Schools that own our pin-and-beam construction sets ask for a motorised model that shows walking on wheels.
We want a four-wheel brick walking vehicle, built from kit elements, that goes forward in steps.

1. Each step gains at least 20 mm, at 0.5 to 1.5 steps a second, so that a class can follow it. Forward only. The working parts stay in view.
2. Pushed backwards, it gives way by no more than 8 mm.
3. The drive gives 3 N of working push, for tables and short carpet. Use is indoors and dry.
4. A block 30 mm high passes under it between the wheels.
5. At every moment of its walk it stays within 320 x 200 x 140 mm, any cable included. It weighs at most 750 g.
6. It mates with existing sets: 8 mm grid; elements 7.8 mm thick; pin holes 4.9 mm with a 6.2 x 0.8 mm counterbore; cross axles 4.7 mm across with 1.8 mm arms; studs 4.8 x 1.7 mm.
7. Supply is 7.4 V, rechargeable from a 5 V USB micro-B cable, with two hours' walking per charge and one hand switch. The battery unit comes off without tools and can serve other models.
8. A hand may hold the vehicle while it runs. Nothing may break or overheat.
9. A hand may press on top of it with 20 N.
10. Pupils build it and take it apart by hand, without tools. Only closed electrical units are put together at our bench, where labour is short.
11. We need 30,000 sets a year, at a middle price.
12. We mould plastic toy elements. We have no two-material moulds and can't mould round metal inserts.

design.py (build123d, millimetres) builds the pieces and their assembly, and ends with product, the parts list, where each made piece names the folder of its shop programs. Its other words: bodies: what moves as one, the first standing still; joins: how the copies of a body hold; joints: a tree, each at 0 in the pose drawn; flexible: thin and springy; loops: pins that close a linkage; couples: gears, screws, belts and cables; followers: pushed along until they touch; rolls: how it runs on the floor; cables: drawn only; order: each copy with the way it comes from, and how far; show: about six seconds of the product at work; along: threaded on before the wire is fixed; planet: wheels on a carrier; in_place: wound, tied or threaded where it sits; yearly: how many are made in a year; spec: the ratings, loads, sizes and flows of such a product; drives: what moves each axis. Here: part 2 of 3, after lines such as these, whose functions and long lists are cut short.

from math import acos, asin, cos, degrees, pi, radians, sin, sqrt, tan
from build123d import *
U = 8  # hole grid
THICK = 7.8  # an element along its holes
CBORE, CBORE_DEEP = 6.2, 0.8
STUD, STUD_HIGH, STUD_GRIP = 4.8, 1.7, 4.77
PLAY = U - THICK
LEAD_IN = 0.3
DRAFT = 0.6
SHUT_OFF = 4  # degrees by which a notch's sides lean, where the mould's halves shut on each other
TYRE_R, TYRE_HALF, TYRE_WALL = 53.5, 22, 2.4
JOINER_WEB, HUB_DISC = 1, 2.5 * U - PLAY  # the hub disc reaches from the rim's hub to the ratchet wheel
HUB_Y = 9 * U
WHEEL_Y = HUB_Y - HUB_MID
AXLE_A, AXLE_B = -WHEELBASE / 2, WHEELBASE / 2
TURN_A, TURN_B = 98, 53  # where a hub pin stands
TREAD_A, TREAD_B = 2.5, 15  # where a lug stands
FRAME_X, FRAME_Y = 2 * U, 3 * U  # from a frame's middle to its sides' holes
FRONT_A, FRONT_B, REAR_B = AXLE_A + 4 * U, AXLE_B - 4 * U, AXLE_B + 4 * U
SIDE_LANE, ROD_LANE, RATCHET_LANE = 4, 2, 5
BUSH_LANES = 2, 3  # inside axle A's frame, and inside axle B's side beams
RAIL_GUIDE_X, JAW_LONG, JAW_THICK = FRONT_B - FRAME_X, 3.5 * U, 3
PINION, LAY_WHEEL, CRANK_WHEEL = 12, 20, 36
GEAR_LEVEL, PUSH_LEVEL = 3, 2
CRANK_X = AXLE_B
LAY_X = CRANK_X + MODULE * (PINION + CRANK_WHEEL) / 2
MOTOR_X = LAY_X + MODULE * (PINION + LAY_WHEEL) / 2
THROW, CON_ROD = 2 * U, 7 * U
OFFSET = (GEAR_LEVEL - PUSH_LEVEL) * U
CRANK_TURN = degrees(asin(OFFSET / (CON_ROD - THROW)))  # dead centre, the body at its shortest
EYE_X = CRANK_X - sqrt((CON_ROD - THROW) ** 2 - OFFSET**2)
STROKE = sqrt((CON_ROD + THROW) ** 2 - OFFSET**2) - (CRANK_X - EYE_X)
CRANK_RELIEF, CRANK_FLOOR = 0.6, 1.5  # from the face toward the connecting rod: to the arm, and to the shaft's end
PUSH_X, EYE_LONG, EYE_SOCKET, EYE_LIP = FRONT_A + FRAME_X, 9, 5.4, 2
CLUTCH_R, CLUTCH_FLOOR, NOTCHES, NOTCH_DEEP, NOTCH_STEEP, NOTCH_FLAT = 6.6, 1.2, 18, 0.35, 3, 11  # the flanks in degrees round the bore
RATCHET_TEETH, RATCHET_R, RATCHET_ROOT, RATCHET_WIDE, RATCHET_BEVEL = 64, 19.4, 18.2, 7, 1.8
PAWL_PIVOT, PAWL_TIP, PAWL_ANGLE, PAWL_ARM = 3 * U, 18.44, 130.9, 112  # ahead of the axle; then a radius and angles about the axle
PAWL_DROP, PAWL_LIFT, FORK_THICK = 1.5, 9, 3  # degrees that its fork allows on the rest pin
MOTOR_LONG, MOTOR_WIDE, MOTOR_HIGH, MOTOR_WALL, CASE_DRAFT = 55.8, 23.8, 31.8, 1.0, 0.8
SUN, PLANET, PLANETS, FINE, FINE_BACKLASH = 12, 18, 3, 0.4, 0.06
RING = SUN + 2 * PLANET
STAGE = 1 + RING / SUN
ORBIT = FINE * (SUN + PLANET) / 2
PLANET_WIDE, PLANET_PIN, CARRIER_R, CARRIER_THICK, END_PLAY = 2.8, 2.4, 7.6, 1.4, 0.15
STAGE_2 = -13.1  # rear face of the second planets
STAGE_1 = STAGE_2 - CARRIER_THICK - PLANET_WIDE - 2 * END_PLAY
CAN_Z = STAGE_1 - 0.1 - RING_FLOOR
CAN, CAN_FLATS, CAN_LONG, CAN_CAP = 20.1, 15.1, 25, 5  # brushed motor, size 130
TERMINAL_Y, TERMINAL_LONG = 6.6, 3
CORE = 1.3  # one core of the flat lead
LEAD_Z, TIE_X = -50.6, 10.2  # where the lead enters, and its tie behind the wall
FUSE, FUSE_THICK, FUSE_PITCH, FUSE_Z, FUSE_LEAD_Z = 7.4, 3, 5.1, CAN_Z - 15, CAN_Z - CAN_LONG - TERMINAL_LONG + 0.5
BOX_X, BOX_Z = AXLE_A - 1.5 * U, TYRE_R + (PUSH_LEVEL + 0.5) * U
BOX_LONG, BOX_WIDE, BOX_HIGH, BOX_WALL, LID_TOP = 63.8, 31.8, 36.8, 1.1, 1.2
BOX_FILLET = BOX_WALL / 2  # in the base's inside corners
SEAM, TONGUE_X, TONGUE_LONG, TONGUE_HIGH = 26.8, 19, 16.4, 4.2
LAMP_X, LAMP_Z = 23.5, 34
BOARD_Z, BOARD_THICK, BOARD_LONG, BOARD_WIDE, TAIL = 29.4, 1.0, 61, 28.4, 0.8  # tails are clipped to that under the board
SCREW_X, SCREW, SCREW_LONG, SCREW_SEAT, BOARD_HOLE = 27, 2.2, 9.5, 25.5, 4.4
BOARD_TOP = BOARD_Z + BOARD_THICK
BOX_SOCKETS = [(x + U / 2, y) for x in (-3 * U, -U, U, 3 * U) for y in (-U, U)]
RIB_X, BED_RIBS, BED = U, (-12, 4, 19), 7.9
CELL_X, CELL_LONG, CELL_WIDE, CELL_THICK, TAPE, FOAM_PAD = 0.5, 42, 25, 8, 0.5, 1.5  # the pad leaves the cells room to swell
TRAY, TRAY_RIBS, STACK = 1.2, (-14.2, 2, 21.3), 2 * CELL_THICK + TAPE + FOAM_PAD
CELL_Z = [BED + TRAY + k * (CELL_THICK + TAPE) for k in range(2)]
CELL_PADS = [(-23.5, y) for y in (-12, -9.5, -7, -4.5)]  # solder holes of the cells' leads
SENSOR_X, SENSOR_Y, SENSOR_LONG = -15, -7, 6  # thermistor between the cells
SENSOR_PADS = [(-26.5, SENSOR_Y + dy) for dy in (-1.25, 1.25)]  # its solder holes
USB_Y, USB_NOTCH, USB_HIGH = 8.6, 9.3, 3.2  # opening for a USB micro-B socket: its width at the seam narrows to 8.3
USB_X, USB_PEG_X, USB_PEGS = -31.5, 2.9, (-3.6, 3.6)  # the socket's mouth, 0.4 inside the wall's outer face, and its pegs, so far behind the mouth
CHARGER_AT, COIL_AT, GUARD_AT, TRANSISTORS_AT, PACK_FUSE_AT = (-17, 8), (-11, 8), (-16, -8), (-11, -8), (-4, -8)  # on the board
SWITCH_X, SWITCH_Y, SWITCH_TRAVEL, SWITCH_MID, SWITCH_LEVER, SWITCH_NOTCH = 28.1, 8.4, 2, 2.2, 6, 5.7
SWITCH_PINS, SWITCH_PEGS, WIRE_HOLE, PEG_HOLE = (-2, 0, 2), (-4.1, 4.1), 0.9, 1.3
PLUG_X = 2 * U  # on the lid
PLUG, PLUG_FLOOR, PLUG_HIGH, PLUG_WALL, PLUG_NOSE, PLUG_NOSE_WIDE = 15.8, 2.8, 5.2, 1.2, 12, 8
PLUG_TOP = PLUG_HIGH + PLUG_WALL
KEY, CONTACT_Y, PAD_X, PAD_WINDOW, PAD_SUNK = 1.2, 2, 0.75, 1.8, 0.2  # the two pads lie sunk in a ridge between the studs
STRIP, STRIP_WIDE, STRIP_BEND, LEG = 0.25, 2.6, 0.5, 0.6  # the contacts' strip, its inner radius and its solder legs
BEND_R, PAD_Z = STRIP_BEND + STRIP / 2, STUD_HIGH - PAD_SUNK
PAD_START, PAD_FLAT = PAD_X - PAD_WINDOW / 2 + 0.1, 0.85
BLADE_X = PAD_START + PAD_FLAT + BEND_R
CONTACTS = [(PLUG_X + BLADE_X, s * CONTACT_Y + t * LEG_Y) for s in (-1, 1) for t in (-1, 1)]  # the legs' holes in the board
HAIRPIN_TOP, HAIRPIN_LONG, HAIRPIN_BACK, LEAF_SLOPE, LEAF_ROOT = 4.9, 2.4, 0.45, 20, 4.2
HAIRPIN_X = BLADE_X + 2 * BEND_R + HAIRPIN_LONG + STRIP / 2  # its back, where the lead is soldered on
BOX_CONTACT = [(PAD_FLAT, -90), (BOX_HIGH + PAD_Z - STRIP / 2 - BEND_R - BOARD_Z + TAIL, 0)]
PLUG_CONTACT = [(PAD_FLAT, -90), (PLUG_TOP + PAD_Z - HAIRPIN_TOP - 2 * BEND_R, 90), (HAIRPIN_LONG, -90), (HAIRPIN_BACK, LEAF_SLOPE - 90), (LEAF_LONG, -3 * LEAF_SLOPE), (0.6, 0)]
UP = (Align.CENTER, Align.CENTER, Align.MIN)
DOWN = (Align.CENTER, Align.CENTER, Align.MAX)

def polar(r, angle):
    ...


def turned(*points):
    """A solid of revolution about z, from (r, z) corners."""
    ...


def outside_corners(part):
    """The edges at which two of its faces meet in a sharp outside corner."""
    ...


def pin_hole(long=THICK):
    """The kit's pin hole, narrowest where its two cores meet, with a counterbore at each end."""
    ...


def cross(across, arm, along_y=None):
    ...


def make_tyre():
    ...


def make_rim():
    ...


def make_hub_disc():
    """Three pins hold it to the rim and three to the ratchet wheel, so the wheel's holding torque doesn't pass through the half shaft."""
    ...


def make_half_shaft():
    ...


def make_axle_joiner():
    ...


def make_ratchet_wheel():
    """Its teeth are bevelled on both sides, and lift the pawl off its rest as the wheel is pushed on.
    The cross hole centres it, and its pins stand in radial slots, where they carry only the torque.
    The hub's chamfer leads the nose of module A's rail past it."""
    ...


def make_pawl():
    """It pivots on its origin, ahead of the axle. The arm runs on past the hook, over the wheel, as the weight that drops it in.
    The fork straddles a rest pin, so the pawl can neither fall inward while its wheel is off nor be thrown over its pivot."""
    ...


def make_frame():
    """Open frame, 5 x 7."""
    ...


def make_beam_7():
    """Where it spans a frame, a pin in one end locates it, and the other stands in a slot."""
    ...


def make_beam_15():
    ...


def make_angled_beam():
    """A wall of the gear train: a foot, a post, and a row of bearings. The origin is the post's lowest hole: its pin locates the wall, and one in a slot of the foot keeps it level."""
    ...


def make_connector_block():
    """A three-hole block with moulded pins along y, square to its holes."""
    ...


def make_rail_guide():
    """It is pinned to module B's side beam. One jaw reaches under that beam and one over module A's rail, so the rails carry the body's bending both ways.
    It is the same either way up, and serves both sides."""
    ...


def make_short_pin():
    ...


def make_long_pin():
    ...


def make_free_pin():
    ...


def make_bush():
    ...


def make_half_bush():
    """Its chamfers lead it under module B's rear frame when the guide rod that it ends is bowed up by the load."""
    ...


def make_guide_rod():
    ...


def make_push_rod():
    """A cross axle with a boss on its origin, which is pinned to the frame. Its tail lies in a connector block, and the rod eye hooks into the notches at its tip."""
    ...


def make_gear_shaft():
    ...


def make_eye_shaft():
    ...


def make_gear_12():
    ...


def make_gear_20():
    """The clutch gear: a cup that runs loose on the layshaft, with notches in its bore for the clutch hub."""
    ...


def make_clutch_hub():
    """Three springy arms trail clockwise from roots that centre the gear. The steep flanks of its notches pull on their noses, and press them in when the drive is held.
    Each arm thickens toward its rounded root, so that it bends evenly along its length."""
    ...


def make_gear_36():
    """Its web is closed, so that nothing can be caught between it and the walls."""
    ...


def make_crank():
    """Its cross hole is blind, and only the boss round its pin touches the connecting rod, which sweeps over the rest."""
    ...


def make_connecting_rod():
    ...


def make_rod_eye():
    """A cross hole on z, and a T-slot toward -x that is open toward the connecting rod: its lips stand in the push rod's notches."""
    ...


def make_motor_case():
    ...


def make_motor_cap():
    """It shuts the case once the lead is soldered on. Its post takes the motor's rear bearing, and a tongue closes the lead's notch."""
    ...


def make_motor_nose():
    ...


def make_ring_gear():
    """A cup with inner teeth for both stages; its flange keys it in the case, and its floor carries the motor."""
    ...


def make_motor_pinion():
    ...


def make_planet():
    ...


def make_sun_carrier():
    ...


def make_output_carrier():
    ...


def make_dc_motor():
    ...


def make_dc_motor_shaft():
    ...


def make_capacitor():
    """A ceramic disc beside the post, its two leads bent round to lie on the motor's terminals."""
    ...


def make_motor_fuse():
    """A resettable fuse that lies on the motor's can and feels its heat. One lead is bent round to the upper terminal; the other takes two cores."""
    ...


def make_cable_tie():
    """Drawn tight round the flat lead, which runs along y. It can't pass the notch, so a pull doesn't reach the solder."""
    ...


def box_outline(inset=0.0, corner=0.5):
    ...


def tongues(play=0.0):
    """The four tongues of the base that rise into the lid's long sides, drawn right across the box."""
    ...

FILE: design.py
def end_notches(usb_top, lever_top, play=0.0):
    """From the seam up, in the end walls: at the charge socket and at the switch's lever."""
    with BuildPart() as part:
        for x, y, wide, top in ((-BOX_LONG / 2, USB_Y, USB_NOTCH, usb_top), (BOX_LONG / 2, SWITCH_Y, SWITCH_NOTCH, lever_top)):
            with BuildSketch(Plane.XY.offset(SEAM)):
                with Locations((x, y)):
                    Rectangle(2 * BOX_WALL + 2, wide + 2 * play)
            extrude(amount=top - SEAM, taper=SHUT_OFF)
    return part.part


def box_room():
    """The hollow of the base, round the pin sockets, screw pillars and ribs that stand in it. Its corners are rounded with half the wall, so that a knock finds no notch."""
    inner = BOX_WIDE / 2 - BOX_WALL
    with BuildPart() as room:
        extrude(box_outline(BOX_WALL, BOX_FILLET + 0.35), BOX_WALL - SEAM, taper=DRAFT)
        with BuildSketch(Plane.XY.offset(THICK - CBORE_DEEP)):  # pin sockets: the barbs catch over their tops
            with Locations(*BOX_SOCKETS):
                Circle(U / 2)
            with Locations((BOX_LONG / 2, 0)):
                Rectangle(U + 5, 2 * U)
        extrude(amount=-THICK, taper=-2 * DRAFT, mode=Mode.SUBTRACT)
        with BuildSketch(Plane.XY.offset(BED)):  # ribs that carry the lower cell tray
            with Locations(*[(x, 0) for x in BED_RIBS]):
                Rectangle(1, BOX_WIDE)
        extrude(amount=-BED, taper=-DRAFT, mode=Mode.SUBTRACT)
        with BuildSketch(Plane.XY.offset(SEAM)):
            with GridLocations(2 * SCREW_X + 2 * U, 0, 2, 1):  # screw pillars
                SlotCenterToCenter(2 * U, 7)
            with GridLocations(2 * RIB_X, 2 * inner, 2, 2):  # ribs that guide the cells
                Rectangle(0.9, 2 * inner - CELL_WIDE - 1.2)
        extrude(amount=-SEAM, taper=-DRAFT, mode=Mode.SUBTRACT)
        fillet([edge for edge in outside_corners(room.part) if edge.center().Z < BOX_WALL + 0.1 or edge.bounding_box().size.Z > 1], BOX_FILLET)  # the sockets' tops stay flat for the barbs
    return room.part


def make_box_base():
    inner = BOX_WIDE / 2 - BOX_WALL
    with BuildPart() as base:
        extrude(box_outline(), 5, taper=DRAFT)
        extrude(box_outline(BOX_WALL), 5, taper=-DRAFT, mode=Mode.SUBTRACT)
        add(tongues() + end_notches(BOARD_TOP - 0.3, BOARD_TOP + SWITCH_MID - 1.3, -0.1), mode=Mode.INTERSECT)
        extrude(box_outline(), -SEAM, taper=DRAFT)
        add(box_room(), mode=Mode.SUBTRACT)
        with Locations((0, 0, THICK / 2)), Locations(*BOX_SOCKETS):
            add(pin_hole().split(Plane.XY.offset(THICK / 2 - CBORE_DEEP), Keep.BOTTOM), mode=Mode.SUBTRACT)
        with GridLocations(2 * SCREW_X, 0, 2, 1):  # a spigot for the board on each pillar, and the screw's way
            add(turned((0, SEAM), (3.3, SEAM), (3.2, BOARD_Z), (BOARD_HOLE / 2 - 0.1, BOARD_Z), (BOARD_HOLE / 2 - 0.1, BOARD_TOP - 0.1), (0, BOARD_TOP - 0.1)))
            add(turned((0, 0), (2.55, 0), (2.25, SCREW_SEAT), (SCREW / 2 + 0.1, SCREW_SEAT), (SCREW / 2 + 0.1, BOARD_TOP), (0, BOARD_TOP)), mode=Mode.SUBTRACT)
        with Locations((0, 0, SEAM)), GridLocations(2 * RIB_X, 2 * inner - 1.4, 2, 2):  # the ribs' tips carry the board and centre the lid
            Box(0.9, 1.2, BOARD_Z - SEAM, align=UP)
    return base.part


def stud(z):
    return turned((0, z), (STUD / 2, z), (STUD / 2, z + STUD_HIGH - 0.2), (STUD / 2 - 0.2, z + STUD_HIGH), (0, z + STUD_HIGH))


def contact_ridge(z, key_long):
    """Between four studs: a ridge round the pads, and a key toward +x. Turned any other way, a plug stands on the key and makes no contact."""
    with BuildPart() as ridge:
        with Locations((PAD_X, 0, z)):
            Box(PAD_WINDOW + 2, 2 * CONTACT_Y + STRIP_WIDE + 2.4, STUD_HIGH, align=UP)
            Box(key_long - PAD_X, KEY, STUD_HIGH, align=(Align.MIN, Align.CENTER, Align.MIN))
    return ridge.part


def pad_windows(z):
    """Through the ridge on that face, widening downward as a lead-in for the contacts."""
    with BuildPart() as windows:
        with BuildSketch(Plane.XY.offset(z + STUD_HIGH)):
            with Locations((PAD_X, 0)), GridLocations(0, 2 * CONTACT_Y, 1, 2):
                Rectangle(PAD_WINDOW, STRIP_WIDE + 0.2)
        extrude(amount=-STUD_HIGH - LID_TOP, taper=-2)
    return windows.part


def lid_cut_outs():
    """For the base's tongues, and in the end walls for the charge socket and the switch's lever."""
    return tongues(0.1) + end_notches(BOARD_TOP + USB_HIGH, BOARD_TOP + SWITCH_MID + 1.3)


def make_box_lid():
    ceiling = BOX_HIGH - LID_TOP
    with BuildPart() as lid:
        extrude(box_outline(), BOX_HIGH - SEAM, taper=DRAFT)
        fillet(lid.edges().group_by(Axis.Z)[-1], 0.3)
        extrude(box_outline(BOX_WALL), ceiling - SEAM, taper=DRAFT, mode=Mode.SUBTRACT)
        add(lid_cut_outs(), mode=Mode.SUBTRACT)
        with GridLocations(U, U, 6, 4):
            add(stud(BOX_HIGH))
            with Locations((0, 0, ceiling)):
                Cylinder(1.3, STUD_HIGH, align=UP, mode=Mode.SUBTRACT)
        with BuildSketch(Plane.XY.offset(BOARD_TOP)):  # screw bosses, run into the end walls
            with GridLocations(2 * SCREW_X + 2 * U, 0, 2, 1):
                SlotCenterToCenter(2 * U, 5.4)
            Rectangle(BOX_LONG - BOX_WALL, BOX_WIDE, mode=Mode.INTERSECT)
        extrude(amount=ceiling - BOARD_TOP, taper=-DRAFT)
        with Locations((0, 0, BOARD_TOP)), GridLocations(2 * SCREW_X, 0, 2, 1):
            Cylinder(0.4 * SCREW, ceiling - BOARD_TOP, align=UP, mode=Mode.SUBTRACT)
        with BuildSketch(Plane.XY.offset(BOARD_TOP + 0.1)):  # ribs that hold the board's edges down, and with it the cell trays
            with GridLocations(2 * RIB_X, BOX_WIDE - 3, 2, 2):
                Rectangle(1, 1.6)
        extrude(amount=ceiling - BOARD_TOP - 0.1, taper=-DRAFT)
        with Locations((PLUG_X, 0, 0)):
            add(contact_ridge(BOX_HIGH, PLUG / 2))
            add(pad_windows(BOX_HIGH), mode=Mode.SUBTRACT)
        with Locations((LAMP_X, -BOX_WIDE / 2, LAMP_Z)):
            Box(3, 2 * BOX_WALL + 1, 1.4, mode=Mode.SUBTRACT)  # the lamp's window
    return lid.part


def make_board():
    with BuildPart() as board:
        with BuildSketch():
            RectangleRounded(BOARD_LONG, BOARD_WIDE, 1)
            with GridLocations(2 * SCREW_X + U, 0, 2, 1):
                SlotCenterToCenter(U, BOARD_HOLE, mode=Mode.SUBTRACT)
            with Locations(*CELL_PADS, *SENSOR_PADS, *CONTACTS, *[(SWITCH_X, SWITCH_Y + y) for y in SWITCH_PINS]):
                Circle(WIRE_HOLE / 2, mode=Mode.SUBTRACT)
            with Locations(*[(SWITCH_X, SWITCH_Y + y) for y in SWITCH_PEGS], *[(USB_X + USB_PEG_X, USB_Y + y) for y in USB_PEGS]):
                Circle(PEG_HOLE / 2, mode=Mode.SUBTRACT)
        extrude(amount=BOARD_THICK)
    return board.part


def make_cell_tray():
    """Two of these shut the cells in, wall on wall. The lower one is welded over the pin sockets, so nothing pushed into them reaches a cell.
    The upper one lies between the cells and the solder tails, its ribs against the board."""
    stop, wall = CELL_LONG / 2 + 0.3, 1.1
    front, back = CELL_X - stop - 2, BOARD_LONG / 2 - 0.2
    with BuildPart() as tray:
        with BuildSketch():
            with Locations(((front + back) / 2, 0)):
                RectangleRounded(back - front, BOARD_WIDE, 1)
            with Locations((SCREW_X + U, 0)):  # round the screw pillar
                SlotCenterToCenter(2 * U, 7.8, mode=Mode.SUBTRACT)
            with GridLocations(2 * RIB_X, BOARD_WIDE, 2, 2):  # round the base's ribs, which locate it
                Rectangle(1.5, BOARD_WIDE - CELL_WIDE - 0.6, mode=Mode.SUBTRACT)
        extrude(amount=TRAY)
        with BuildSketch(Plane.XY.offset(TRAY)):  # end stops; the leads pass beside the narrow one
            for way, wide in ((1, CELL_WIDE), (-1, 7)):
                with Locations((CELL_X + way * (stop + wall / 2), 0)):
                    Rectangle(wall, wide)
        extrude(amount=STACK / 2, taper=DRAFT)
        with Locations(*[(x, 0) for x in TRAY_RIBS]):
            Box(0.9, BOARD_WIDE - 1, BOARD_Z - 0.1 - BED - 2 * TRAY - STACK, align=DOWN)
    return tray.part


def make_cell():
    with BuildPart() as cell:
        with Locations((1.5, 0, 0)):
            Box(CELL_LONG - 3, CELL_WIDE, CELL_THICK, align=UP)
        fillet(cell.edges().filter_by(Axis.X), 2)
        with Locations((2 - CELL_LONG / 2, 0, CELL_THICK / 2)):
            Box(4, CELL_WIDE - 3, 3.6)  # the tabs, under tape
    return cell.part


def make_foam_tape():
    with BuildPart() as tape:
        Box(CELL_LONG - 10, CELL_WIDE - 5, TAPE, align=UP)
    return tape.part


def make_foam_pad():
    with BuildPart() as pad:
        Box(CELL_LONG - 4, CELL_WIDE - 5, FOAM_PAD, align=UP)
    return pad.part


def make_thermistor():
    with BuildPart() as film:
        Box(SENSOR_LONG, 4, TAPE, align=UP)
    return film.part


def make_box_screw():
    with BuildPart() as screw:
        add(turned((0, -SCREW_LONG), (0.2, -SCREW_LONG), (SCREW / 2, 1.76 - SCREW_LONG), (SCREW / 2, 0), (2.1, 0), (2.1, 1.06), (1.4, 1.83), (0, 1.83)))
        extrude(Pos(0, 0, 1.83) * cross(2, 0.5), -1, mode=Mode.SUBTRACT)
    return screw.part


def make_switch_body():
    with BuildPart() as body:
        with Locations((0, 0, SWITCH_MID)):
            Box(4.5, 8.6, 2 * SWITCH_MID)
            with Locations((2.25, 0, 0)):
                Box(2, SWITCH_TRAVEL + 2.2, 1.7, mode=Mode.SUBTRACT)
        with Locations(*[(0, y, 0) for y in SWITCH_PINS]):
            Box(0.4, 0.6, BOARD_THICK + TAIL, align=DOWN)
        with Locations(*[(0, y, 0) for y in SWITCH_PEGS]):
            Box(1.1, 0.3, BOARD_THICK + TAIL, align=DOWN)
    return body.part


def make_switch_lever():
    with BuildPart() as lever:
        with Locations((1.3, -SWITCH_TRAVEL / 2, SWITCH_MID)):
            Box(SWITCH_LEVER + 0.95, 2, 1.5, align=(Align.MIN, Align.CENTER, Align.CENTER))
    return lever.part


def make_charge_socket():
    """Its mouth is at x = 0. Two pegs through the board take the plug's push and pull."""
    with BuildPart() as socket:
        Box(5.5, 7.5, 2.6, align=(Align.MIN, Align.CENTER, Align.MIN))
        with Locations((0, 0, 1.3)):
            Box(4.5, 6.9, 1.8, align=(Align.MIN, Align.CENTER, Align.CENTER), mode=Mode.SUBTRACT)
        with Locations(*[(USB_PEG_X, y, 0) for y in USB_PEGS]):
            Box(1.1, 0.3, BOARD_THICK + TAIL, align=DOWN)
    return socket.part


def make_chip(long, wide, high):
    """A surface-mounted part, drawn as a plain block."""
    with BuildPart() as chip:
        Box(long, wide, high, align=UP)
    return chip.part


# ---------------------------------------------------------------- contacts and plug
def contact(runs):
    """A strip bent along its runs. The top of its pad is z = 0, and x counts from the middle of the connector."""
    here, heading = Vector(PAD_START, 0, -STRIP / 2), 0

    def toward(long, angle):
        return Plane.XZ.from_local_coords(polar(long, angle))

    with BuildPart() as strip:
        with BuildLine() as path:
            for long, bend in runs:
                end = here + toward(long, heading)
                Line(here, end)
                if bend:
                    side = 90 if bend > 0 else -90
                    centre = end + toward(BEND_R, heading + side)
                    middle, here = (centre + toward(BEND_R, heading - side + share * bend) for share in (0.5, 1))
                    ThreePointArc(end, middle, here)
                    heading += bend
        with BuildSketch(Plane.YZ.offset(PAD_START)):
            with Locations((0, -STRIP / 2)):
                Rectangle(STRIP_WIDE, STRIP)
        sweep(path=path.line)
    return strip.part


def make_box_contact():
    """It stands on the board on two legs, its pad in a window of the lid's ridge."""
    with BuildPart() as part:
        add(contact(BOX_CONTACT))
        with Locations((BLADE_X, 0, BOARD_TOP - BOX_HIGH - PAD_Z)):
            Box(1, STRIP_WIDE - 2 * LEG, U, align=DOWN, mode=Mode.SUBTRACT)
    return part.part


def make_plug_contact():
    """A hairpin, shut in between body and cap. Its leaf presses on the box's pad from inside the plug's skirt; its own pad takes a further plug."""
    return contact(PLUG_CONTACT)


def plug_outline(z):
    with BuildSketch(Plane.XY.offset(z)) as outline:
        RectangleRounded(PLUG, PLUG, 0.4)
        with Locations((PLUG_NOSE / 2, 0)):
            RectangleRounded(PLUG_NOSE, PLUG_NOSE_WIDE, 0.4)
    return outline.sketch


def make_plug_body():
    with BuildPart() as body:
        extrude(plug_outline(PLUG_HIGH), -PLUG_HIGH, taper=DRAFT)
        with Locations((PLUG / 2, 0, 0)):
            Box(PLUG, PLUG, PLUG_FLOOR - 0.4, align=(Align.MIN, Align.CENTER, Align.MIN), mode=Mode.SUBTRACT)  # the nose clears the studs
        with Locations((0, 0, PLUG_HIGH)):
            Box(PLUG - 2 * PLUG_WALL, PLUG - 2 * PLUG_WALL, PLUG_HIGH - PLUG_FLOOR, align=DOWN, mode=Mode.SUBTRACT)
            Box(PLUG_NOSE, 4 * CORE + 0.2, CORE, align=(Align.MIN, Align.CENTER, Align.MAX), mode=Mode.SUBTRACT)  # the lead's channel
        skirt, deep = U + STUD_GRIP, STUD_HIGH + 0.1  # its skirt grips each stud on two lines
        Box(skirt, skirt, deep, align=UP, mode=Mode.SUBTRACT)
        with BuildSketch():
            Rectangle(skirt + 2 * LEAD_IN, skirt + 2 * LEAD_IN)
        extrude(amount=2 * LEAD_IN, taper=30, mode=Mode.SUBTRACT)
        Box(PLUG, KEY + 0.4, deep, align=(Align.MIN, Align.CENTER, Align.MIN), mode=Mode.SUBTRACT)  # keyway
        with Locations((LEAF_ROOT, 0, 0)), GridLocations(0, 2 * CONTACT_Y, 1, 2):  # windows for the leaves
            Box(LEAF_ROOT + 1.5, STRIP_WIDE + 0.2, PLUG_FLOOR, align=(Align.MAX, Align.CENTER, Align.MIN), mode=Mode.SUBTRACT)
        with Locations((0, 0, PLUG_FLOOR + 0.7)), GridLocations(7, PLUG, 2, 2):
            Box(1.6, 0.8, 1.2, mode=Mode.SUBTRACT)  # finger dimples
    return body.part


def make_plug_cap():
    with BuildPart() as cap:
        extrude(plug_outline(PLUG_HIGH), PLUG_WALL)
        with GridLocations(U, U, 2, 2):
            add(stud(PLUG_TOP))
            with Locations((0, 0, PLUG_HIGH)):
                Cylinder(1.3, STUD_HIGH, align=UP, mode=Mode.SUBTRACT)
        add(contact_ridge(PLUG_TOP, PLUG_NOSE - 0.5))
        add(pad_windows(PLUG_TOP), mode=Mode.SUBTRACT)
        with Locations((0, 0, PLUG_HIGH)), GridLocations(0, PLUG - 2 * PLUG_WALL - 1.1, 1, 2):
            Box(PLUG - 2 * PLUG_WALL - 0.1, 1, 0.8, align=DOWN)  # tongues that locate it for welding
        with Locations((BLADE_X + BEND_R + HAIRPIN_LONG / 2 + 0.2, 0, PLUG_HIGH)):
            Box(HAIRPIN_LONG - 0.4, 2 * CONTACT_Y + 1, PLUG_HIGH - HAIRPIN_TOP, align=DOWN)  # it holds the contacts down
        with Locations((PLUG_NOSE - 2, 0, PLUG_HIGH)):
            Box(1, 4 * CORE, 0.25, align=DOWN)  # it bites into the lead's jacket
    return cap.part


# ---------------------------------------------------------------- where the copies stand
def grid(x, lane, level):
    return x, lane * U, TYRE_R + level * U


def across(x, lane, level, turn=0, side=-1):
    """An element whose own z points across the vehicle, to the near (-1) or far (1) side, turned anticlockwise as seen from the near side."""
    return Location(grid(x, lane, level), (90, 0, turn)) * Rotation(180 if side > 0 else 0, 0, 0)


def along(x, lane, level):
    """An element whose own z points to +x."""
    return Location(grid(x, lane, level), (0, 90, 0))


def upright(x, lane, level, turn=0):
    return Location(grid(x, lane, level), (0, 0, turn))


def meshed(turn, count, other, toward):
    """The turn of a gear of `other` teeth that lies in the direction `toward` of one of `count` teeth."""
    return toward + 180 + 180 / other - (turn - toward) * count / other


def planet_turn(toward):
    """The turn of a planet that stands in that direction in the ring."""
    return toward * (1 - RING / PLANET)


SIDES = (-1, 1)
WHEELS = [(x, turn, tread, side) for x, turn, tread in ((AXLE_A, TURN_A, TREAD_A), (AXLE_B, TURN_B, TREAD_B)) for side in SIDES]
LAY_TURN = meshed(CRANK_TURN, CRANK_WHEEL, PINION, 0)
OUTPUT_TURN = meshed(LAY_TURN, LAY_WHEEL, PINION, 0)
SUN_TURN = meshed(planet_turn(OUTPUT_TURN), PLANET, SUN, OUTPUT_TURN + 180)
ROTOR_TURN = meshed(planet_turn(SUN_TURN), PLANET, SUN, SUN_TURN + 180)
CRANK_PIN_X, CRANK_PIN_LEVEL = CRANK_X + polar(THROW, CRANK_TURN)[0], GEAR_LEVEL + polar(THROW, CRANK_TURN)[1] / U
GEARMOTOR = across(MOTOR_X, -1.5 + PLAY / 2 / U, GEAR_LEVEL)
BOX = Location((BOX_X, 0, BOX_Z + PLAY / 2))
PLUG_AT = BOX * Pos(PLUG_X, 0, BOX_HIGH)
PLANETS_AT = [GEARMOTOR * Location((*polar(ORBIT, turn + k * 360 / PLANETS), z), planet_turn(turn + k * 360 / PLANETS))
              for turn, z in ((SUN_TURN, STAGE_1), (OUTPUT_TURN, STAGE_2)) for k in range(PLANETS)]
ROD_END = FRONT_A - FRAME_X - 1.25 * U  # the guide rods' end in module A
KEEPER_X = FRONT_B + FRAME_X + 1.25 * U + STROKE  # bushes that keep the modules together, half a grid unit past the stroke

# Frames 1 to 3 are module A's (lower, axle, upper), 4 to 6 module B's (lower, front, rear).
FRAMES = [(FRONT_A, -1), (AXLE_A, 0), (FRONT_A, 1), (FRONT_B, -1), (FRONT_B, 0), (REAR_B, 0)]
SIDE_BEAMS = [(AXLE_B - 2 * U, 0), (FRONT_A + 6 * U, 1)]  # module B's sides, and module A's rails that slide on them
GEAR_SHAFTS = [(MOTOR_X, OUTPUT_TURN, 0), (LAY_X, LAY_TURN, 0), (CRANK_X, CRANK_TURN, CRANK_FLOOR)]  # place, turn, and how far it stands further out

# Each pin: its place, and the copies that it sits in. A long pin's are those at its short end, in its middle and at its long end.
SHORT_PINS = [
    *[(upright(FRONT_B + dx, 3 * s, -0.5), "Frame-4", "Frame-5") for dx in (-FRAME_X, FRAME_X) for s in SIDES],
    *[(across(RAIL_GUIDE_X, 4.5 * s, 0), f"Beam 15-{k}", f"Rail guide-{k}") for k, s in enumerate(SIDES, 1)],
    *[(across(REAR_B + dx, 3.5, 0), "Beam 15-2", "Frame-6") for dx in (-U, U)],
    *[(across(MOTOR_X + dx, -1.5, GEAR_LEVEL + up, turn), "Angled beam-1", "Motor nose-1") for dx, up, turn in ((-U, 0, 90), (U, 0, 90), (0, -1, 0))],
    (across(MOTOR_X, -2.5, 0), "Frame-6", "Angled beam-1"),
    (across(MOTOR_X, -4.5, 0), "Beam 15-1", "Angled beam-2"),
    *[(upright(AXLE_A - FRAME_X, 3 * s, 0.5), "Frame-2", "Beam 7-4") for s in SIDES],
    *[(across(AXLE_A + dx, 3.5 * s, 0), "Frame-2", f"Beam 7-{k}") for k, s in enumerate(SIDES, 1) for dx in (-U, U)],
    *[(across(AXLE_A - PAWL_PIVOT - U, 4.5 * s, 0), f"Beam 7-{k}") for k, s in enumerate(SIDES, 1)],  # rests for module A's pawls
    *[(across(FRONT_A + dx, 3.5 * s, 1), "Frame-3", f"Beam 15-{k}") for k, s in enumerate(SIDES, 3) for dx in (-U, U)],
    *[(upright(PUSH_X, s, PUSH_LEVEL - 0.5), "Frame-3", f"Push rod-{k}") for k, s in enumerate(SIDES, 1)],
    *[(across(x, s * (RATCHET_LANE + 0.5), 0, turn, s) * Rotation(0, 0, 120 * k - 30) * Pos(0, U), f"Hub disc-{n}", f"Ratchet wheel-{n}") for n, (x, turn, _, s) in enumerate(WHEELS, 1) for k in range(3)],
]
LONG_PINS = [
    *[(across(x, s * (HUB_Y / U - 1), 0, turn, s) * Pos(*polar(U, 120 * k)), f"Hub disc-{n}", None, f"Rim-{n}") for n, (x, turn, _, s) in enumerate(WHEELS, 1) for k in range(3)],
    *[(upright(FRONT_A + dx, 3 * s, -0.5), "Frame-1", between, "Frame-3")
      for dx, middles in ((-FRAME_X, ("Frame-2", "Frame-2")), (FRAME_X, ("Beam 7-3", None))) for s, between in zip(SIDES, middles)],  # the last only passes through that beam's slot
    *[(across(RAIL_GUIDE_X + U, 3.5 * s, 0, side=s), "Frame-5", f"Beam 15-{k}", f"Rail guide-{k}") for k, s in enumerate(SIDES, 1)],
    *[(across(AXLE_B - PAWL_PIVOT - U, 3.5 * s, 0, side=s), "Frame-5", f"Beam 15-{k}", None) for k, s in enumerate(SIDES, 1)],  # their ends are the rests for module B's pawls
    (across(REAR_B - U, -3.5, 0, 90, side=1), "Beam 15-1", "Frame-6", "Angled beam-1"),
    (across(REAR_B, -3.5, 0, 90), "Frame-6", "Beam 15-1", "Angled beam-2"),
]
FREE_PINS = [
    *[(across(x - PAWL_PIVOT, s * (RATCHET_LANE - 0.5), 0), beam) for (x, _, _, s), beam in zip(WHEELS, ("Beam 7-1", "Beam 7-2", "Beam 15-1", "Beam 15-2"))],
    (across(CRANK_PIN_X, -0.5, CRANK_PIN_LEVEL), "Crank-1"),
]
# Each bush: its place, and the shaft that it grips. A half shaft's stands inboard of its bearing, and keeps its wheel on.
BUSHES = [
    *[(across(x, s * BUSH_LANES[(n - 1) // 2], 0, turn), f"Half shaft-{n}") for n, (x, turn, _, s) in enumerate(WHEELS, 1)],
    (across(MOTOR_X, -3, GEAR_LEVEL, OUTPUT_TURN), "Gear shaft-1"),
    (across(CRANK_X, -4, GEAR_LEVEL, CRANK_TURN), "Gear shaft-3"),
]
HALF_BUSHES = [(along(x, s * ROD_LANE, -1), f"Guide rod-{k}") for x in (FRONT_A + FRAME_X + 0.75 * U, FRONT_A - FRAME_X - 0.75 * U, KEEPER_X) for k, s in enumerate(SIDES, 1)]

if __name__ == "__main__":
    tyre, rim, hub_disc, half_shaft, joiner, ratchet, pawl = make_tyre(), make_rim(), make_hub_disc(), make_half_shaft(), make_axle_joiner(), make_ratchet_wheel(), make_pawl()
    frame, beam_7, beam_15, angled_beam, connector, rail_guide = make_frame(), make_beam_7(), make_beam_15(), make_angled_beam(), make_connector_block(), make_rail_guide()
    short_pin, long_pin, free_pin, whole_bush, half_bush = make_short_pin(), make_long_pin(), make_free_pin(), make_bush(), make_half_bush()
    guide_rod, push_rod, rod_eye, gear_shaft, gear_12, planet = make_guide_rod(), make_push_rod(), make_rod_eye(), make_gear_shaft(), make_gear_12(), make_planet()
    tray, cell, screw, box_contact, plug_contact = make_cell_tray(), make_cell(), make_box_screw(), make_box_contact(), make_plug_contact()
    assembly = Compound(children=[
        *[across(x, s * WHEEL_Y / U, 0, tread) * tyre for x, _, tread, s in WHEELS],  # Tyre
        *[across(x, s * WHEEL_Y / U, 0, turn, s) * rim for x, turn, _, s in WHEELS],  # Rim
        *[across(x, s * (HUB_Y - U - (HUB_DISC + PLAY) / 2) / U, 0, turn, s) * hub_disc for x, turn, _, s in WHEELS],  # Hub disc
        *[across(x, s * (HUB_Y + U - PLAY / 2) / U, 0, turn, s) * half_shaft for x, turn, _, s in WHEELS],  # Half shaft
        *[across(x, 0, 0, turn) * joiner for x, turn, _, _ in WHEELS[::2]],  # Axle joiner
        *[across(x, s * RATCHET_LANE, 0, turn) * ratchet for x, turn, _, s in WHEELS],  # Ratchet wheel
        *[across(x - PAWL_PIVOT, s * RATCHET_LANE, 0) * pawl for x, _, _, s in WHEELS],  # Pawl
        *[upright(x, 0, level) * frame for x, level in FRAMES],  # Frame
        *[across(AXLE_A - U, s * SIDE_LANE, 0) * beam_7 for s in SIDES],  # Beam 7
        upright(FRONT_A + FRAME_X, 0, 0, 90) * beam_7,  # Beam 7-3
        upright(AXLE_A - FRAME_X, 0, 1, 90) * beam_7,  # Beam 7-4
        *[across(x, s * SIDE_LANE, level) * beam_15 for x, level in SIDE_BEAMS for s in SIDES],  # Beam 15
        *[across(RAIL_GUIDE_X, s * (SIDE_LANE + 1), 0.5, side=s) * rail_guide for s in SIDES],  # Rail guide
        *[across(MOTOR_X, lane, 0) * angled_beam for lane in (-2, -5)],  # Angled beam
        *[along(AXLE_A + dx, 0, PUSH_LEVEL) * Rotation(0, 0, 90) * connector for dx in (-FRAME_X, FRAME_X)],  # Connector block
        *[place * short_pin for place, *_ in SHORT_PINS],  # Short pin
        *[place * long_pin for place, *_ in LONG_PINS],  # Long pin
        *[place * free_pin for place, _ in FREE_PINS],  # Free pin
        *[place * whole_bush for place, _ in BUSHES],  # Bush
        *[place * half_bush for place, _ in HALF_BUSHES],  # Half bush
        *[along(ROD_END, s * ROD_LANE, -1) * guide_rod for s in SIDES],  # Guide rod
        *[along(PUSH_X, s, PUSH_LEVEL) * push_rod for s in SIDES],  # Push rod
        *[across(EYE_X, s, PUSH_LEVEL, side=s) * rod_eye for s in SIDES],  # Rod eye
        across(EYE_X, 1.5 - PLAY / 2 / U, PUSH_LEVEL) * make_eye_shaft(),  # Eye shaft-1
        across(EYE_X, 0, PUSH_LEVEL, CRANK_TURN) * make_connecting_rod(),  # Connecting rod-1
        across(CRANK_X, -1, GEAR_LEVEL, CRANK_TURN) * make_crank(),  # Crank-1
        *[across(x, -0.5 - (PLAY / 2 + out) / U, GEAR_LEVEL, turn) * gear_shaft for x, turn, out in GEAR_SHAFTS],  # Gear shaft
        across(MOTOR_X, -4, GEAR_LEVEL, OUTPUT_TURN) * gear_12,  # Gear 12-1
        across(LAY_X, -4, GEAR_LEVEL, LAY_TURN) * make_gear_20(),  # Gear 20-1

        across(LAY_X, -4 - (CLUTCH_FLOOR + PLAY) / 2 / U, GEAR_LEVEL, LAY_TURN) * make_clutch_hub(),  # Clutch hub-1
        across(LAY_X, -3, GEAR_LEVEL, LAY_TURN, 1) * gear_12,  # Gear 12-2
        across(CRANK_X, -3, GEAR_LEVEL, CRANK_TURN, 1) * make_gear_36(),  # Gear 36-1
        GEARMOTOR * make_motor_case(),  # Motor case-1
        GEARMOTOR * make_motor_nose(),  # Motor nose-1
        GEARMOTOR * make_motor_cap(),  # Motor cap-1
        GEARMOTOR * make_ring_gear(),  # Ring gear-1
        GEARMOTOR * Pos(0, 0, CAN_Z) * make_dc_motor(),  # DC motor-1
        GEARMOTOR * Pos(0, 0, CAN_Z) * make_dc_motor_shaft(),  # DC motor shaft-1
        GEARMOTOR * Pos(0, 0, CAN_Z - CAN_LONG - TERMINAL_LONG / 2) * make_capacitor(),  # Capacitor-1
        GEARMOTOR * make_motor_fuse(),  # Motor fuse-1
        GEARMOTOR * Location(Plane((TIE_X, 0, LEAD_Z), x_dir=(0, 0, 1), z_dir=(0, 1, 0))) * make_cable_tie(),  # Cable tie-1
        GEARMOTOR * Location((0, 0, STAGE_1), ROTOR_TURN) * make_motor_pinion(),  # Motor pinion-1
        *[place * planet for place in PLANETS_AT],  # Planet
        GEARMOTOR * Location((0, 0, STAGE_1 + PLANET_WIDE + END_PLAY), SUN_TURN) * make_sun_carrier(),  # Sun carrier-1
        GEARMOTOR * Location((0, 0, STAGE_2 + PLANET_WIDE + END_PLAY), OUTPUT_TURN) * make_output_carrier(),  # Output carrier-1
        BOX * make_box_base(),  # Box base-1
        BOX * make_box_lid(),  # Box lid-1
        *[BOX * Location((0, 0, z), (flip, 0, 0)) * tray for z, flip in ((BED, 0), (BED + 2 * TRAY + STACK, 180))],  # Cell tray
        *[BOX * Pos(CELL_X, 0, z) * cell for z in CELL_Z],  # Cell
        BOX * Pos(CELL_X + 4.5, 0, CELL_Z[1] - TAPE) * make_foam_tape(),  # Foam tape-1
        BOX * Pos(SENSOR_X, SENSOR_Y, CELL_Z[1] - TAPE) * make_thermistor(),  # Thermistor-1
        BOX * Pos(CELL_X + 1.5, 0, CELL_Z[1] + CELL_THICK) * make_foam_pad(),  # Foam pad-1
        BOX * Pos(0, 0, BOARD_Z) * make_board(),  # Board-1
        BOX * Pos(SWITCH_X, SWITCH_Y, BOARD_TOP) * make_switch_body(),  # Switch body-1
        BOX * Pos(SWITCH_X, SWITCH_Y, BOARD_TOP) * make_switch_lever(),  # Switch lever-1
        BOX * Pos(USB_X, USB_Y, BOARD_TOP) * make_charge_socket(),  # Charge socket-1
        BOX * Pos(*CHARGER_AT, BOARD_TOP) * make_chip(4, 4, 0.8),  # Charger-1
        BOX * Pos(*COIL_AT, BOARD_TOP) * make_chip(4, 4, 2),  # Charge coil-1
        BOX * Pos(*GUARD_AT, BOARD_TOP) * make_chip(2.9, 2.8, 1.1),  # Cell guard-1
        BOX * Pos(*TRANSISTORS_AT, BOARD_TOP) * make_chip(2.9, 2.8, 1.1),  # Guard transistors-1
        BOX * Pos(*PACK_FUSE_AT, BOARD_TOP) * make_chip(4.5, 3.2, 1),  # Pack fuse-1
        *[PLUG_AT * Pos(0, s * CONTACT_Y, PAD_Z) * box_contact for s in SIDES],  # Box contact
        *[BOX * Location((s * SCREW_X, 0, SCREW_SEAT), (180, 0, 0)) * screw for s in SIDES],  # Box screw
        PLUG_AT * make_plug_body(),  # Plug body-1
        PLUG_AT * make_plug_cap(),  # Plug cap-1
        *[PLUG_AT * Pos(0, s * CONTACT_Y, PLUG_TOP + PAD_Z) * plug_contact for s in SIDES],  # Plug contact
    ])


# ---------------------------------------------------------------- the product
def copies(piece, *numbers):
    return [f"{piece}-{n}" for n in numbers]


def span(piece, first, last):
    return copies(piece, *range(first, last + 1))


PINS = {f"{piece}-{n}": hosts for piece, table in (("Short pin", SHORT_PINS), ("Long pin", LONG_PINS), ("Free pin", FREE_PINS)) for n, (_, *hosts) in enumerate(table, 1)}
COLLARS = {f"{piece}-{n}": [host] for piece, table in (("Bush", BUSHES), ("Half bush", HALF_BUSHES)) for n, (_, host) in enumerate(table, 1)}


def fitted(*names):
    """These copies, with the pins and bushes that they carry."""
    return [*names, *[name for name, hosts in {**PINS, **COLLARS}.items() if hosts[0] in names]]


def pins(*hosts):
    """The pins that sit in all of these copies."""
    return [name for name, its in PINS.items() if set(hosts) <= set(its)]


def pins_only(*hosts):
    """The pins that sit in these copies and in no other."""
    return [name for name, its in PINS.items() if set(hosts) == set(its)]


def axle_body(n):
    return fitted(*[name for piece in ("Tyre", "Rim", "Hub disc", "Ratchet wheel", "Half shaft") for name in copies(piece, 2 * n - 1, 2 * n)], f"Axle joiner-{n}")


def moulded(name, material, colour):
    return {name: {"folder": name.lower().replace(" ", "_"), "material": material, "finish": f"{colour} plastic"}}


def put(names, way=None, travel=10):
    return {"put": [names] if isinstance(names, str) else names, **({"from": way, "travel": travel} if way else {})}


def hinge(name, on, at, **more):
    return {"name": name, "type": "hinge", "on": on, "moves": name, "at": list(at), "axis": NEAR, **more}


def at(place, *point):
    return list((place * Pos(*point)).position)


NEAR, FAR, ABOVE, BELOW, AHEAD, BEHIND = [0, -1, 0], [0, 1, 0], [0, 0, 1], [0, 0, -1], [-1, 0, 0], [1, 0, 0]
POM, BLACK, DARK_GREY, GREY = "acetal (POM)", "#101216", "#4a5160", "#9aa3ad"
MOTOR_NAME = "small brushed DC motor 130, 7.4 V, 8000 rpm, 8.4 mN m and 1.1 A stalled, knurled shaft"
SWITCH_NAME = f"slide switch SPDT, 8.6 x 4.4, 2 mm travel, right angle, {SWITCH_LEVER} mm lever, 12 V 0.1 A"
CELL_STACK = ["Cell tray-1", "Cell-1", "Foam tape-1", "Thermistor-1", "Cell-2", "Foam pad-1", "Cell tray-2"]
BOARD_PARTS = ["Charge socket-1", "Charger-1", "Charge coil-1", "Cell guard-1", "Guard transistors-1", "Pack fuse-1"]
BATTERY_BOX = ["Box base-1", "Box lid-1", *CELL_STACK, "Board-1", *BOARD_PARTS, "Switch body-1", *copies("Box contact", 1, 2), *copies("Box screw", 1, 2)]
PAWLS = ["near pawl A", "pawl A", "near pawl B", "pawl B"]  # one to each wheel
TOOTH = 2 * pi * TYRE_R / RATCHET_TEETH  # at the tread
STEP = STROKE // TOOTH * TOOTH
STRETCH_TURN = 180 + degrees(asin(OFFSET / (CON_ROD + THROW))) - CRANK_TURN  # the crank's turn to the other dead centre
# The lead hangs free, on the side away from the crank and the gears: points on it, and its heading there. The bow behind the motor feeds the stroke
LEAD = [((17, 14, 121), (1, 0.2, 0)), ((42, 19, 119), (1, 0.2, -0.2)), ((72, 25, 113), (1, 0.2, -0.1)), ((87, 28, 113), (1, 0.2, -0.1)), ((104, 32, 108), (1, 0.2, -0.5)),
        ((116, 35, 99), (1, 0.2, -0.7)), ((131, 38, 89), (1, 0.1, -0.8)), ((136, 39, 79), (-0.2, 0, -1)), ((127, 39, 74), (-1, 0, 0.2))]


def wheel_steps(n):
    out = NEAR if n % 2 else FAR
    back = [-v for v in out]
    return {"group": f"wheel {n}", "steps": [
        put(f"Rim-{n}"), put(f"Tyre-{n}", out, 45), put(pins(f"Rim-{n}"), back, 30), put(f"Hub disc-{n}", back, 25),
        put(pins(f"Ratchet wheel-{n}"), back), put(f"Ratchet wheel-{n}", back), put(f"Half shaft-{n}", out, 85)]}


def axle_steps(n):
    """The far wheel goes in and takes its bush and the joiner."""
    down = [0, 0, -20]  # between the guide rods
    return [put(f"@wheel {2 * n}", FAR, 50), {"put": [f"Bush-{2 * n}"], "path": [[0, -BUSH_LANES[n - 1] * U - 4.5, 0], down]},
            {"put": [f"Axle joiner-{n}"], "path": [[0, -8.5, 0], [7, 0, 0], [0, 8.5, 0], down]}, put(f"Bush-{2 * n - 1}", BELOW, 20), put(f"@wheel {2 * n - 1}", NEAR, 50)]


def walk(step):
    """One turn of the crank: axle B rolls back onto its pawls and A is pushed ahead, then A does so and B is drawn after it."""
    back, done = (STROKE - STEP) / 2, (step + 1) * STEP
    return [{"move": {"crank": 360 * step + STRETCH_TURN, "roll": done - STEP - back, "axle A": degrees((done + back) / TYRE_R)}, "seconds": 0.7},
            {"move": {"crank": 360 * (step + 1), "roll": done, "axle A": degrees(done / TYRE_R)}, "seconds": 0.7}]


def lead_core(k):
    """One of the flat lead's four cores. Two run from one contact of the plug to the motor's fuse, two from the other to its lower terminal."""
    y, high, flank = (k - 1.5) * CORE, PLUG_HIGH - CORE / 2, MOTOR_WIDE / 2
    if k < 2:
        inside = [["module B", at(GEARMOTOR, FUSE_PITCH / 2 + 0.4, 9 + k * CORE, FUSE_LEAD_Z - 0.4), [-1, -0.5, 1]]]
    else:
        inside = [["module B", at(GEARMOTOR, 1, -TERMINAL_Y - 0.4, FUSE_LEAD_Z - (k - 2) * 0.6), [-1, -0.8, -0.6]]]
    return {"d": CORE, "finish": "black pvc", "through": [
        ["module A", at(PLUG_AT, HAIRPIN_X, 1.1 * y, high - 0.15), BEHIND], ["module A", at(PLUG_AT, PLUG / 2 - 0.5, y, high), BEHIND], ["module A", at(PLUG_AT, PLUG_NOSE + 1, y, high), BEHIND],
        ["module A", [-23, 3 + y, 116], [1, 0.25, 0.1]], *[["module B", [x, side + y, z], list(way)] for (x, side, z), way in LEAD],
        ["module B", at(GEARMOTOR, flank + 2, 0, LEAD_Z - y), AHEAD], ["module B", at(GEARMOTOR, TIE_X - 1.8, 0, LEAD_Z - y), AHEAD], *inside]}


def box_lead(d, finish, start, pad):
    """A lead from the cells' tab end, round the upper tray's edge and up to its hole in the board."""
    return {"d": d, "finish": finish, "through": [
        ["module A", at(BOX, *start), AHEAD], ["module A", at(BOX, *pad, BED + STACK), ABOVE], ["module A", at(BOX, *pad, BOARD_Z), ABOVE]]}


product = {
    "name": "Four-wheel brick walking vehicle",
    "yearly": 30000,
    "pieces": {
        "Tyre": {"folder": "tyre", "material": "TPE", "finish": "#2b3140 rubber"},
        **moulded("Rim", "ABS", BLACK), **moulded("Hub disc", "ABS", BLACK), **moulded("Half shaft", "PA6-GF30", GREY), **moulded("Axle joiner", "ABS", DARK_GREY),
        **moulded("Ratchet wheel", POM, BLACK), **moulded("Pawl", "ABS", GREY),
        **moulded("Frame", "ABS", BLACK), **moulded("Beam 7", "ABS", BLACK), **moulded("Beam 15", "ABS", BLACK), **moulded("Angled beam", "PA6", BLACK),
        **moulded("Connector block", POM, BLACK), **moulded("Rail guide", POM, BLACK),
        **moulded("Short pin", POM, BLACK), **moulded("Long pin", POM, "#1c4fc4"), **moulded("Free pin", POM, GREY),
        **moulded("Bush", POM, DARK_GREY), **moulded("Half bush", POM, BLACK), **moulded("Guide rod", POM, BLACK), **moulded("Push rod", POM, BLACK),
        **moulded("Rod eye", POM, "#b8412f"), **moulded("Eye shaft", POM, BLACK), **moulded("Connecting rod", "ABS", BLACK), **moulded("Crank", "ABS", DARK_GREY),
        **moulded("Gear shaft", POM, BLACK), **moulded("Gear 12", POM, BLACK), **moulded("Gear 20", "PA6", DARK_GREY), **moulded("Gear 36", "PA6", BLACK),
        "Clutch hub": {"folder": "clutch_hub", "material": POM, "finish": "white plastic", "flexible": True},
        **moulded("Motor case", "ABS", GREY), **moulded("Motor nose", "ABS", DARK_GREY), **moulded("Motor cap", "ABS", GREY), **moulded("Ring gear", "PA6", "white"),
        **moulded("Motor pinion", "PA6", "white"), **moulded("Planet", POM, "white"), **moulded("Sun carrier", "PA6", "white"), **moulded("Output carrier", "PA6", "orange"),
        **moulded("Box base", "ABS", "#16287a"), **moulded("Box lid", "ABS", "#7cc4f7"), **moulded("Cell tray", "ABS", "#16287a"),
        **moulded("Plug body", "ABS", DARK_GREY), **moulded("Plug cap", "ABS", DARK_GREY),
        "Box contact": {"folder": "box_contact", "material": "phosphor bronze", "finish": "tin"},
        "Plug contact": {"folder": "plug_contact", "material": "phosphor bronze", "finish": "tin", "flexible": True},
        "Board": {"folder": "board", "material": "FR4", "finish": "green"},
        "DC motor": {"bought": MOTOR_NAME, "material": "steel", "finish": "zinc steel", "grams": 18},
        "DC motor shaft": {"bought": MOTOR_NAME, "material": "steel", "finish": "steel", "grams": 0.3},
        "Capacitor": {"bought": "ceramic disc capacitor 100 nF 50 V", "material": "ceramic", "finish": "orange paint", "grams": 0.1},
        "Motor fuse": {"bought": "resettable PTC fuse, radial, 60 V, holds 0.3 A, trips at 0.6 A", "material": "epoxy", "finish": "yellow paint", "grams": 0.3},
        "Cable tie": {"bought": "cable tie 1.8 x 71, cut off at its head", "material": "PA6", "finish": "white plastic", "grams": 0.05},
        "Cell": {"bought": "lithium polymer pouch cell 802542, 3.7 V, 900 mAh, leads, matched in pairs", "material": "foil pouch, lithium polymer", "finish": "silver foil", "grams": 17},
        "Thermistor": {"bought": "NTC thermistor 10 kohm, film type, 0.5 thick, leads", "material": "polyimide", "finish": "orange plastic", "grams": 0.05},
        "Foam tape": {"bought": "double-sided foam tape 32 x 20 x 0.5", "material": "foam", "finish": "white foam", "grams": 0.05},
        "Foam pad": {"bought": "self-adhesive soft foam pad 38 x 20 x 2, squeezed to 1.5", "material": "foam", "finish": "black foam", "grams": 0.1},
        "Box screw": {"bought": f"TAPPING {SCREW}x{SCREW_LONG}"},
        "Switch body": {"bought": SWITCH_NAME, "material": "zinc steel", "finish": "zinc steel", "grams": 0.37},
        "Switch lever": {"bought": SWITCH_NAME, "material": "pom", "finish": "black plastic", "grams": 0.04},
        "Charge socket": {"bought": "USB micro-B socket, surface mounted, two pegs through the board, 7.5 x 5.5 x 2.6", "material": "steel", "finish": "zinc steel", "grams": 0.3},
        "Charger": {"bought": "boost charger IC, 5 V to two lithium cells in series, balancing, thermistor input, QFN 4 x 4", "material": "epoxy", "finish": "black plastic", "grams": 0.04},
        "Charge coil": {"bought": "power inductor 2.2 uH 3 A, 4 x 4 x 2", "material": "ceramic", "finish": "black plastic", "grams": 0.15},
        "Cell guard": {"bought": "protection IC for two lithium cells in series, SOT-23-6", "material": "epoxy", "finish": "black plastic", "grams": 0.02},
        "Guard transistors": {"bought": "dual N-channel MOSFET 20 V, SOT-23-6", "material": "epoxy", "finish": "black plastic", "grams": 0.02},
        "Pack fuse": {"bought": "resettable PTC fuse 1812, 15 V, holds 0.5 A, trips at 1 A", "material": "epoxy", "finish": "black plastic", "grams": 0.05},
    },
    "bodies": {
        "module B": [],
        "module A": fitted(*span("Frame", 1, 3), *span("Beam 7", 1, 4), *copies("Beam 15", 3, 4), "Eye shaft-1", *BATTERY_BOX, "Plug body-1", "Plug cap-1",
                           *[name for piece in ("Connector block", "Guide rod", "Push rod", "Rod eye", "Plug contact") for name in copies(piece, 1, 2)]),
        "axle A": axle_body(1), "axle B": axle_body(2), **{name: [f"Pawl-{n}"] for n, name in enumerate(PAWLS, 1)},
        "crank": fitted("Gear shaft-3", "Gear 36-1", "Crank-1"),
        "connecting rod": ["Connecting rod-1"],
        "layshaft": ["Gear shaft-2", "Clutch hub-1", "Gear 20-1", "Gear 12-2"],
        "motor output": fitted("Gear shaft-1", "Gear 12-1", "Output carrier-1"),
        "sun carrier": ["Sun carrier-1"],
        "rotor": ["DC motor shaft-1", "Motor pinion-1"],
        **{f"planet {n}": [f"Planet-{n}"] for n in range(1, 2 * PLANETS + 1)},
        "switch": ["Switch lever-1"],
    },
    "joins": [
        *[[name, host, "press" if len(hosts) == 3 and k == 1 else "snap"] for name, hosts in PINS.items() for k, host in enumerate(hosts) if host],
        *[[name, host, "press"] for name, (host,) in COLLARS.items()],
        *[[f"Tyre-{n}", f"Rim-{n}", "snap"] for n in range(1, 5)],  # the beads spring over the flanges into their grooves
        *[[f"Half shaft-{n}", other, "press"] for n in range(1, 5) for other in (f"Ratchet wheel-{n}", f"Axle joiner-{(n + 1) // 2}")],
        *[[f"Gear shaft-{n}", other, "press"] for n, others in enumerate((("Output carrier-1", "Gear 12-1"), ("Clutch hub-1", "Gear 12-2"), ("Gear 36-1", "Crank-1")), 1) for other in others],
        ["Clutch hub-1", "Gear 20-1", "clamp"],
        ["Connector block-1", "Beam 7-4", "snap"], ["Connector block-2", "Frame-3", "snap"],
        *[[name, "Box base-1", "snap"] for name in copies("Connector block", 1, 2)],
        *[["Eye shaft-1", name, "press"] for name in copies("Rod eye", 1, 2)],
        # a free pin can turn in both of its holes, and is counted to the beam or crank
        *[[f"Free pin-{n}", other, "snap"] for n, other in enumerate([*span("Pawl", 1, 4), "Connecting rod-1"], 1)],
        ["Motor nose-1", "Motor case-1", "snap"], ["Motor cap-1", "Motor case-1", "snap"], ["DC motor shaft-1", "Motor pinion-1", "press"],
        ["Capacitor-1", "DC motor-1", "solder"], ["Motor fuse-1", "DC motor-1", "solder"],
        ["Foam tape-1", "Cell-1", "glue"], ["Foam tape-1", "Cell-2", "glue"], ["Thermistor-1", "Cell-1", "glue"], ["Foam pad-1", "Cell-2", "glue"],
        *[[name, "Board-1", "solder"] for name in ("Switch body-1", *BOARD_PARTS, *copies("Box contact", 1, 2))],
        ["Cell tray-1", "Box base-1", "weld"], ["Plug cap-1", "Plug body-1", "weld"],  # ultrasonic; the ridges that melt are left off
        ["Plug body-1", "Box lid-1", "press"],
    ],
    "joints": [
        hinge("crank", "module B", grid(CRANK_X, -3, GEAR_LEVEL)),
        hinge("connecting rod", "crank", grid(CRANK_PIN_X, 0, CRANK_PIN_LEVEL)),
        {"name": "body slide", "type": "slide", "on": "module B", "moves": "module A", "at": list(grid(FRONT_B, 0, -1)), "axis": AHEAD, "range": [0, round(STROKE, 2)]},
        hinge("layshaft", "module B", grid(LAY_X, -3, GEAR_LEVEL)),
        hinge("motor output", "module B", grid(MOTOR_X, -3, GEAR_LEVEL)),
        hinge("sun carrier", "module B", at(GEARMOTOR, 0, 0, STAGE_2)),
        hinge("rotor", "module B", at(GEARMOTOR, 0, 0, CAN_Z)),
        *[hinge(f"planet {n}", "sun carrier" if n <= PLANETS else "motor output", at(place, 0, 0, PLANET_WIDE / 2)) for n, place in enumerate(PLANETS_AT, 1)],
        hinge("axle A", "module A", grid(AXLE_A, 0, 0)), hinge("axle B", "module B", grid(AXLE_B, 0, 0)),
        # from its hook in a gap to its fork on the rest pin
        *[hinge(name, f"module {name[-1]}", grid(x - PAWL_PIVOT, s * RATCHET_LANE, 0), range=[-0.2, PAWL_LIFT]) for name, (x, _, _, s) in zip(PAWLS, WHEELS)],
        {"name": "switch", "type": "slide", "on": "module A", "moves": "switch", "at": at(BOX, SWITCH_X, SWITCH_Y, BOARD_TOP + SWITCH_MID), "axis": FAR, "range": [0, SWITCH_TRAVEL]},
    ],
    "loops": [{"between": ["connecting rod", "module A"], "at": list(grid(EYE_X, 0, PUSH_LEVEL)), "axis": NEAR}],
    "couples": [
        {"follows": "layshaft", "drive": "crank", "ratio": -CRANK_WHEEL / PINION, "between": ["Gear 12-2", "Gear 36-1"]},
        {"follows": "motor output", "drive": "layshaft", "ratio": -LAY_WHEEL / PINION, "between": ["Gear 12-1", "Gear 20-1"]},
        {"follows": "sun carrier", "drive": "motor output", "ratio": STAGE, "between": ["Sun carrier-1", "Planet-4"], "planet": True},
        {"follows": "rotor", "drive": "sun carrier", "ratio": STAGE, "between": ["Motor pinion-1", "Planet-1"], "planet": True},
        *[{"follows": f"planet {n}", "drive": "sun carrier" if n <= PLANETS else "motor output", "ratio": -RING / PLANET, "between": [f"Planet-{n}", "Ring gear-1"], "planet": True}
          for n in range(1, 2 * PLANETS + 1)],
    ],
    "followers": [{"joint": name, "between": [f"Pawl-{n}", f"Ratchet wheel-{n}"], "toward": -1} for n, name in enumerate(PAWLS, 1)],
    "rolls": {"along": AHEAD, "wheels": [["axle B", "Tyre-3"], ["axle B", "Tyre-4"]]},
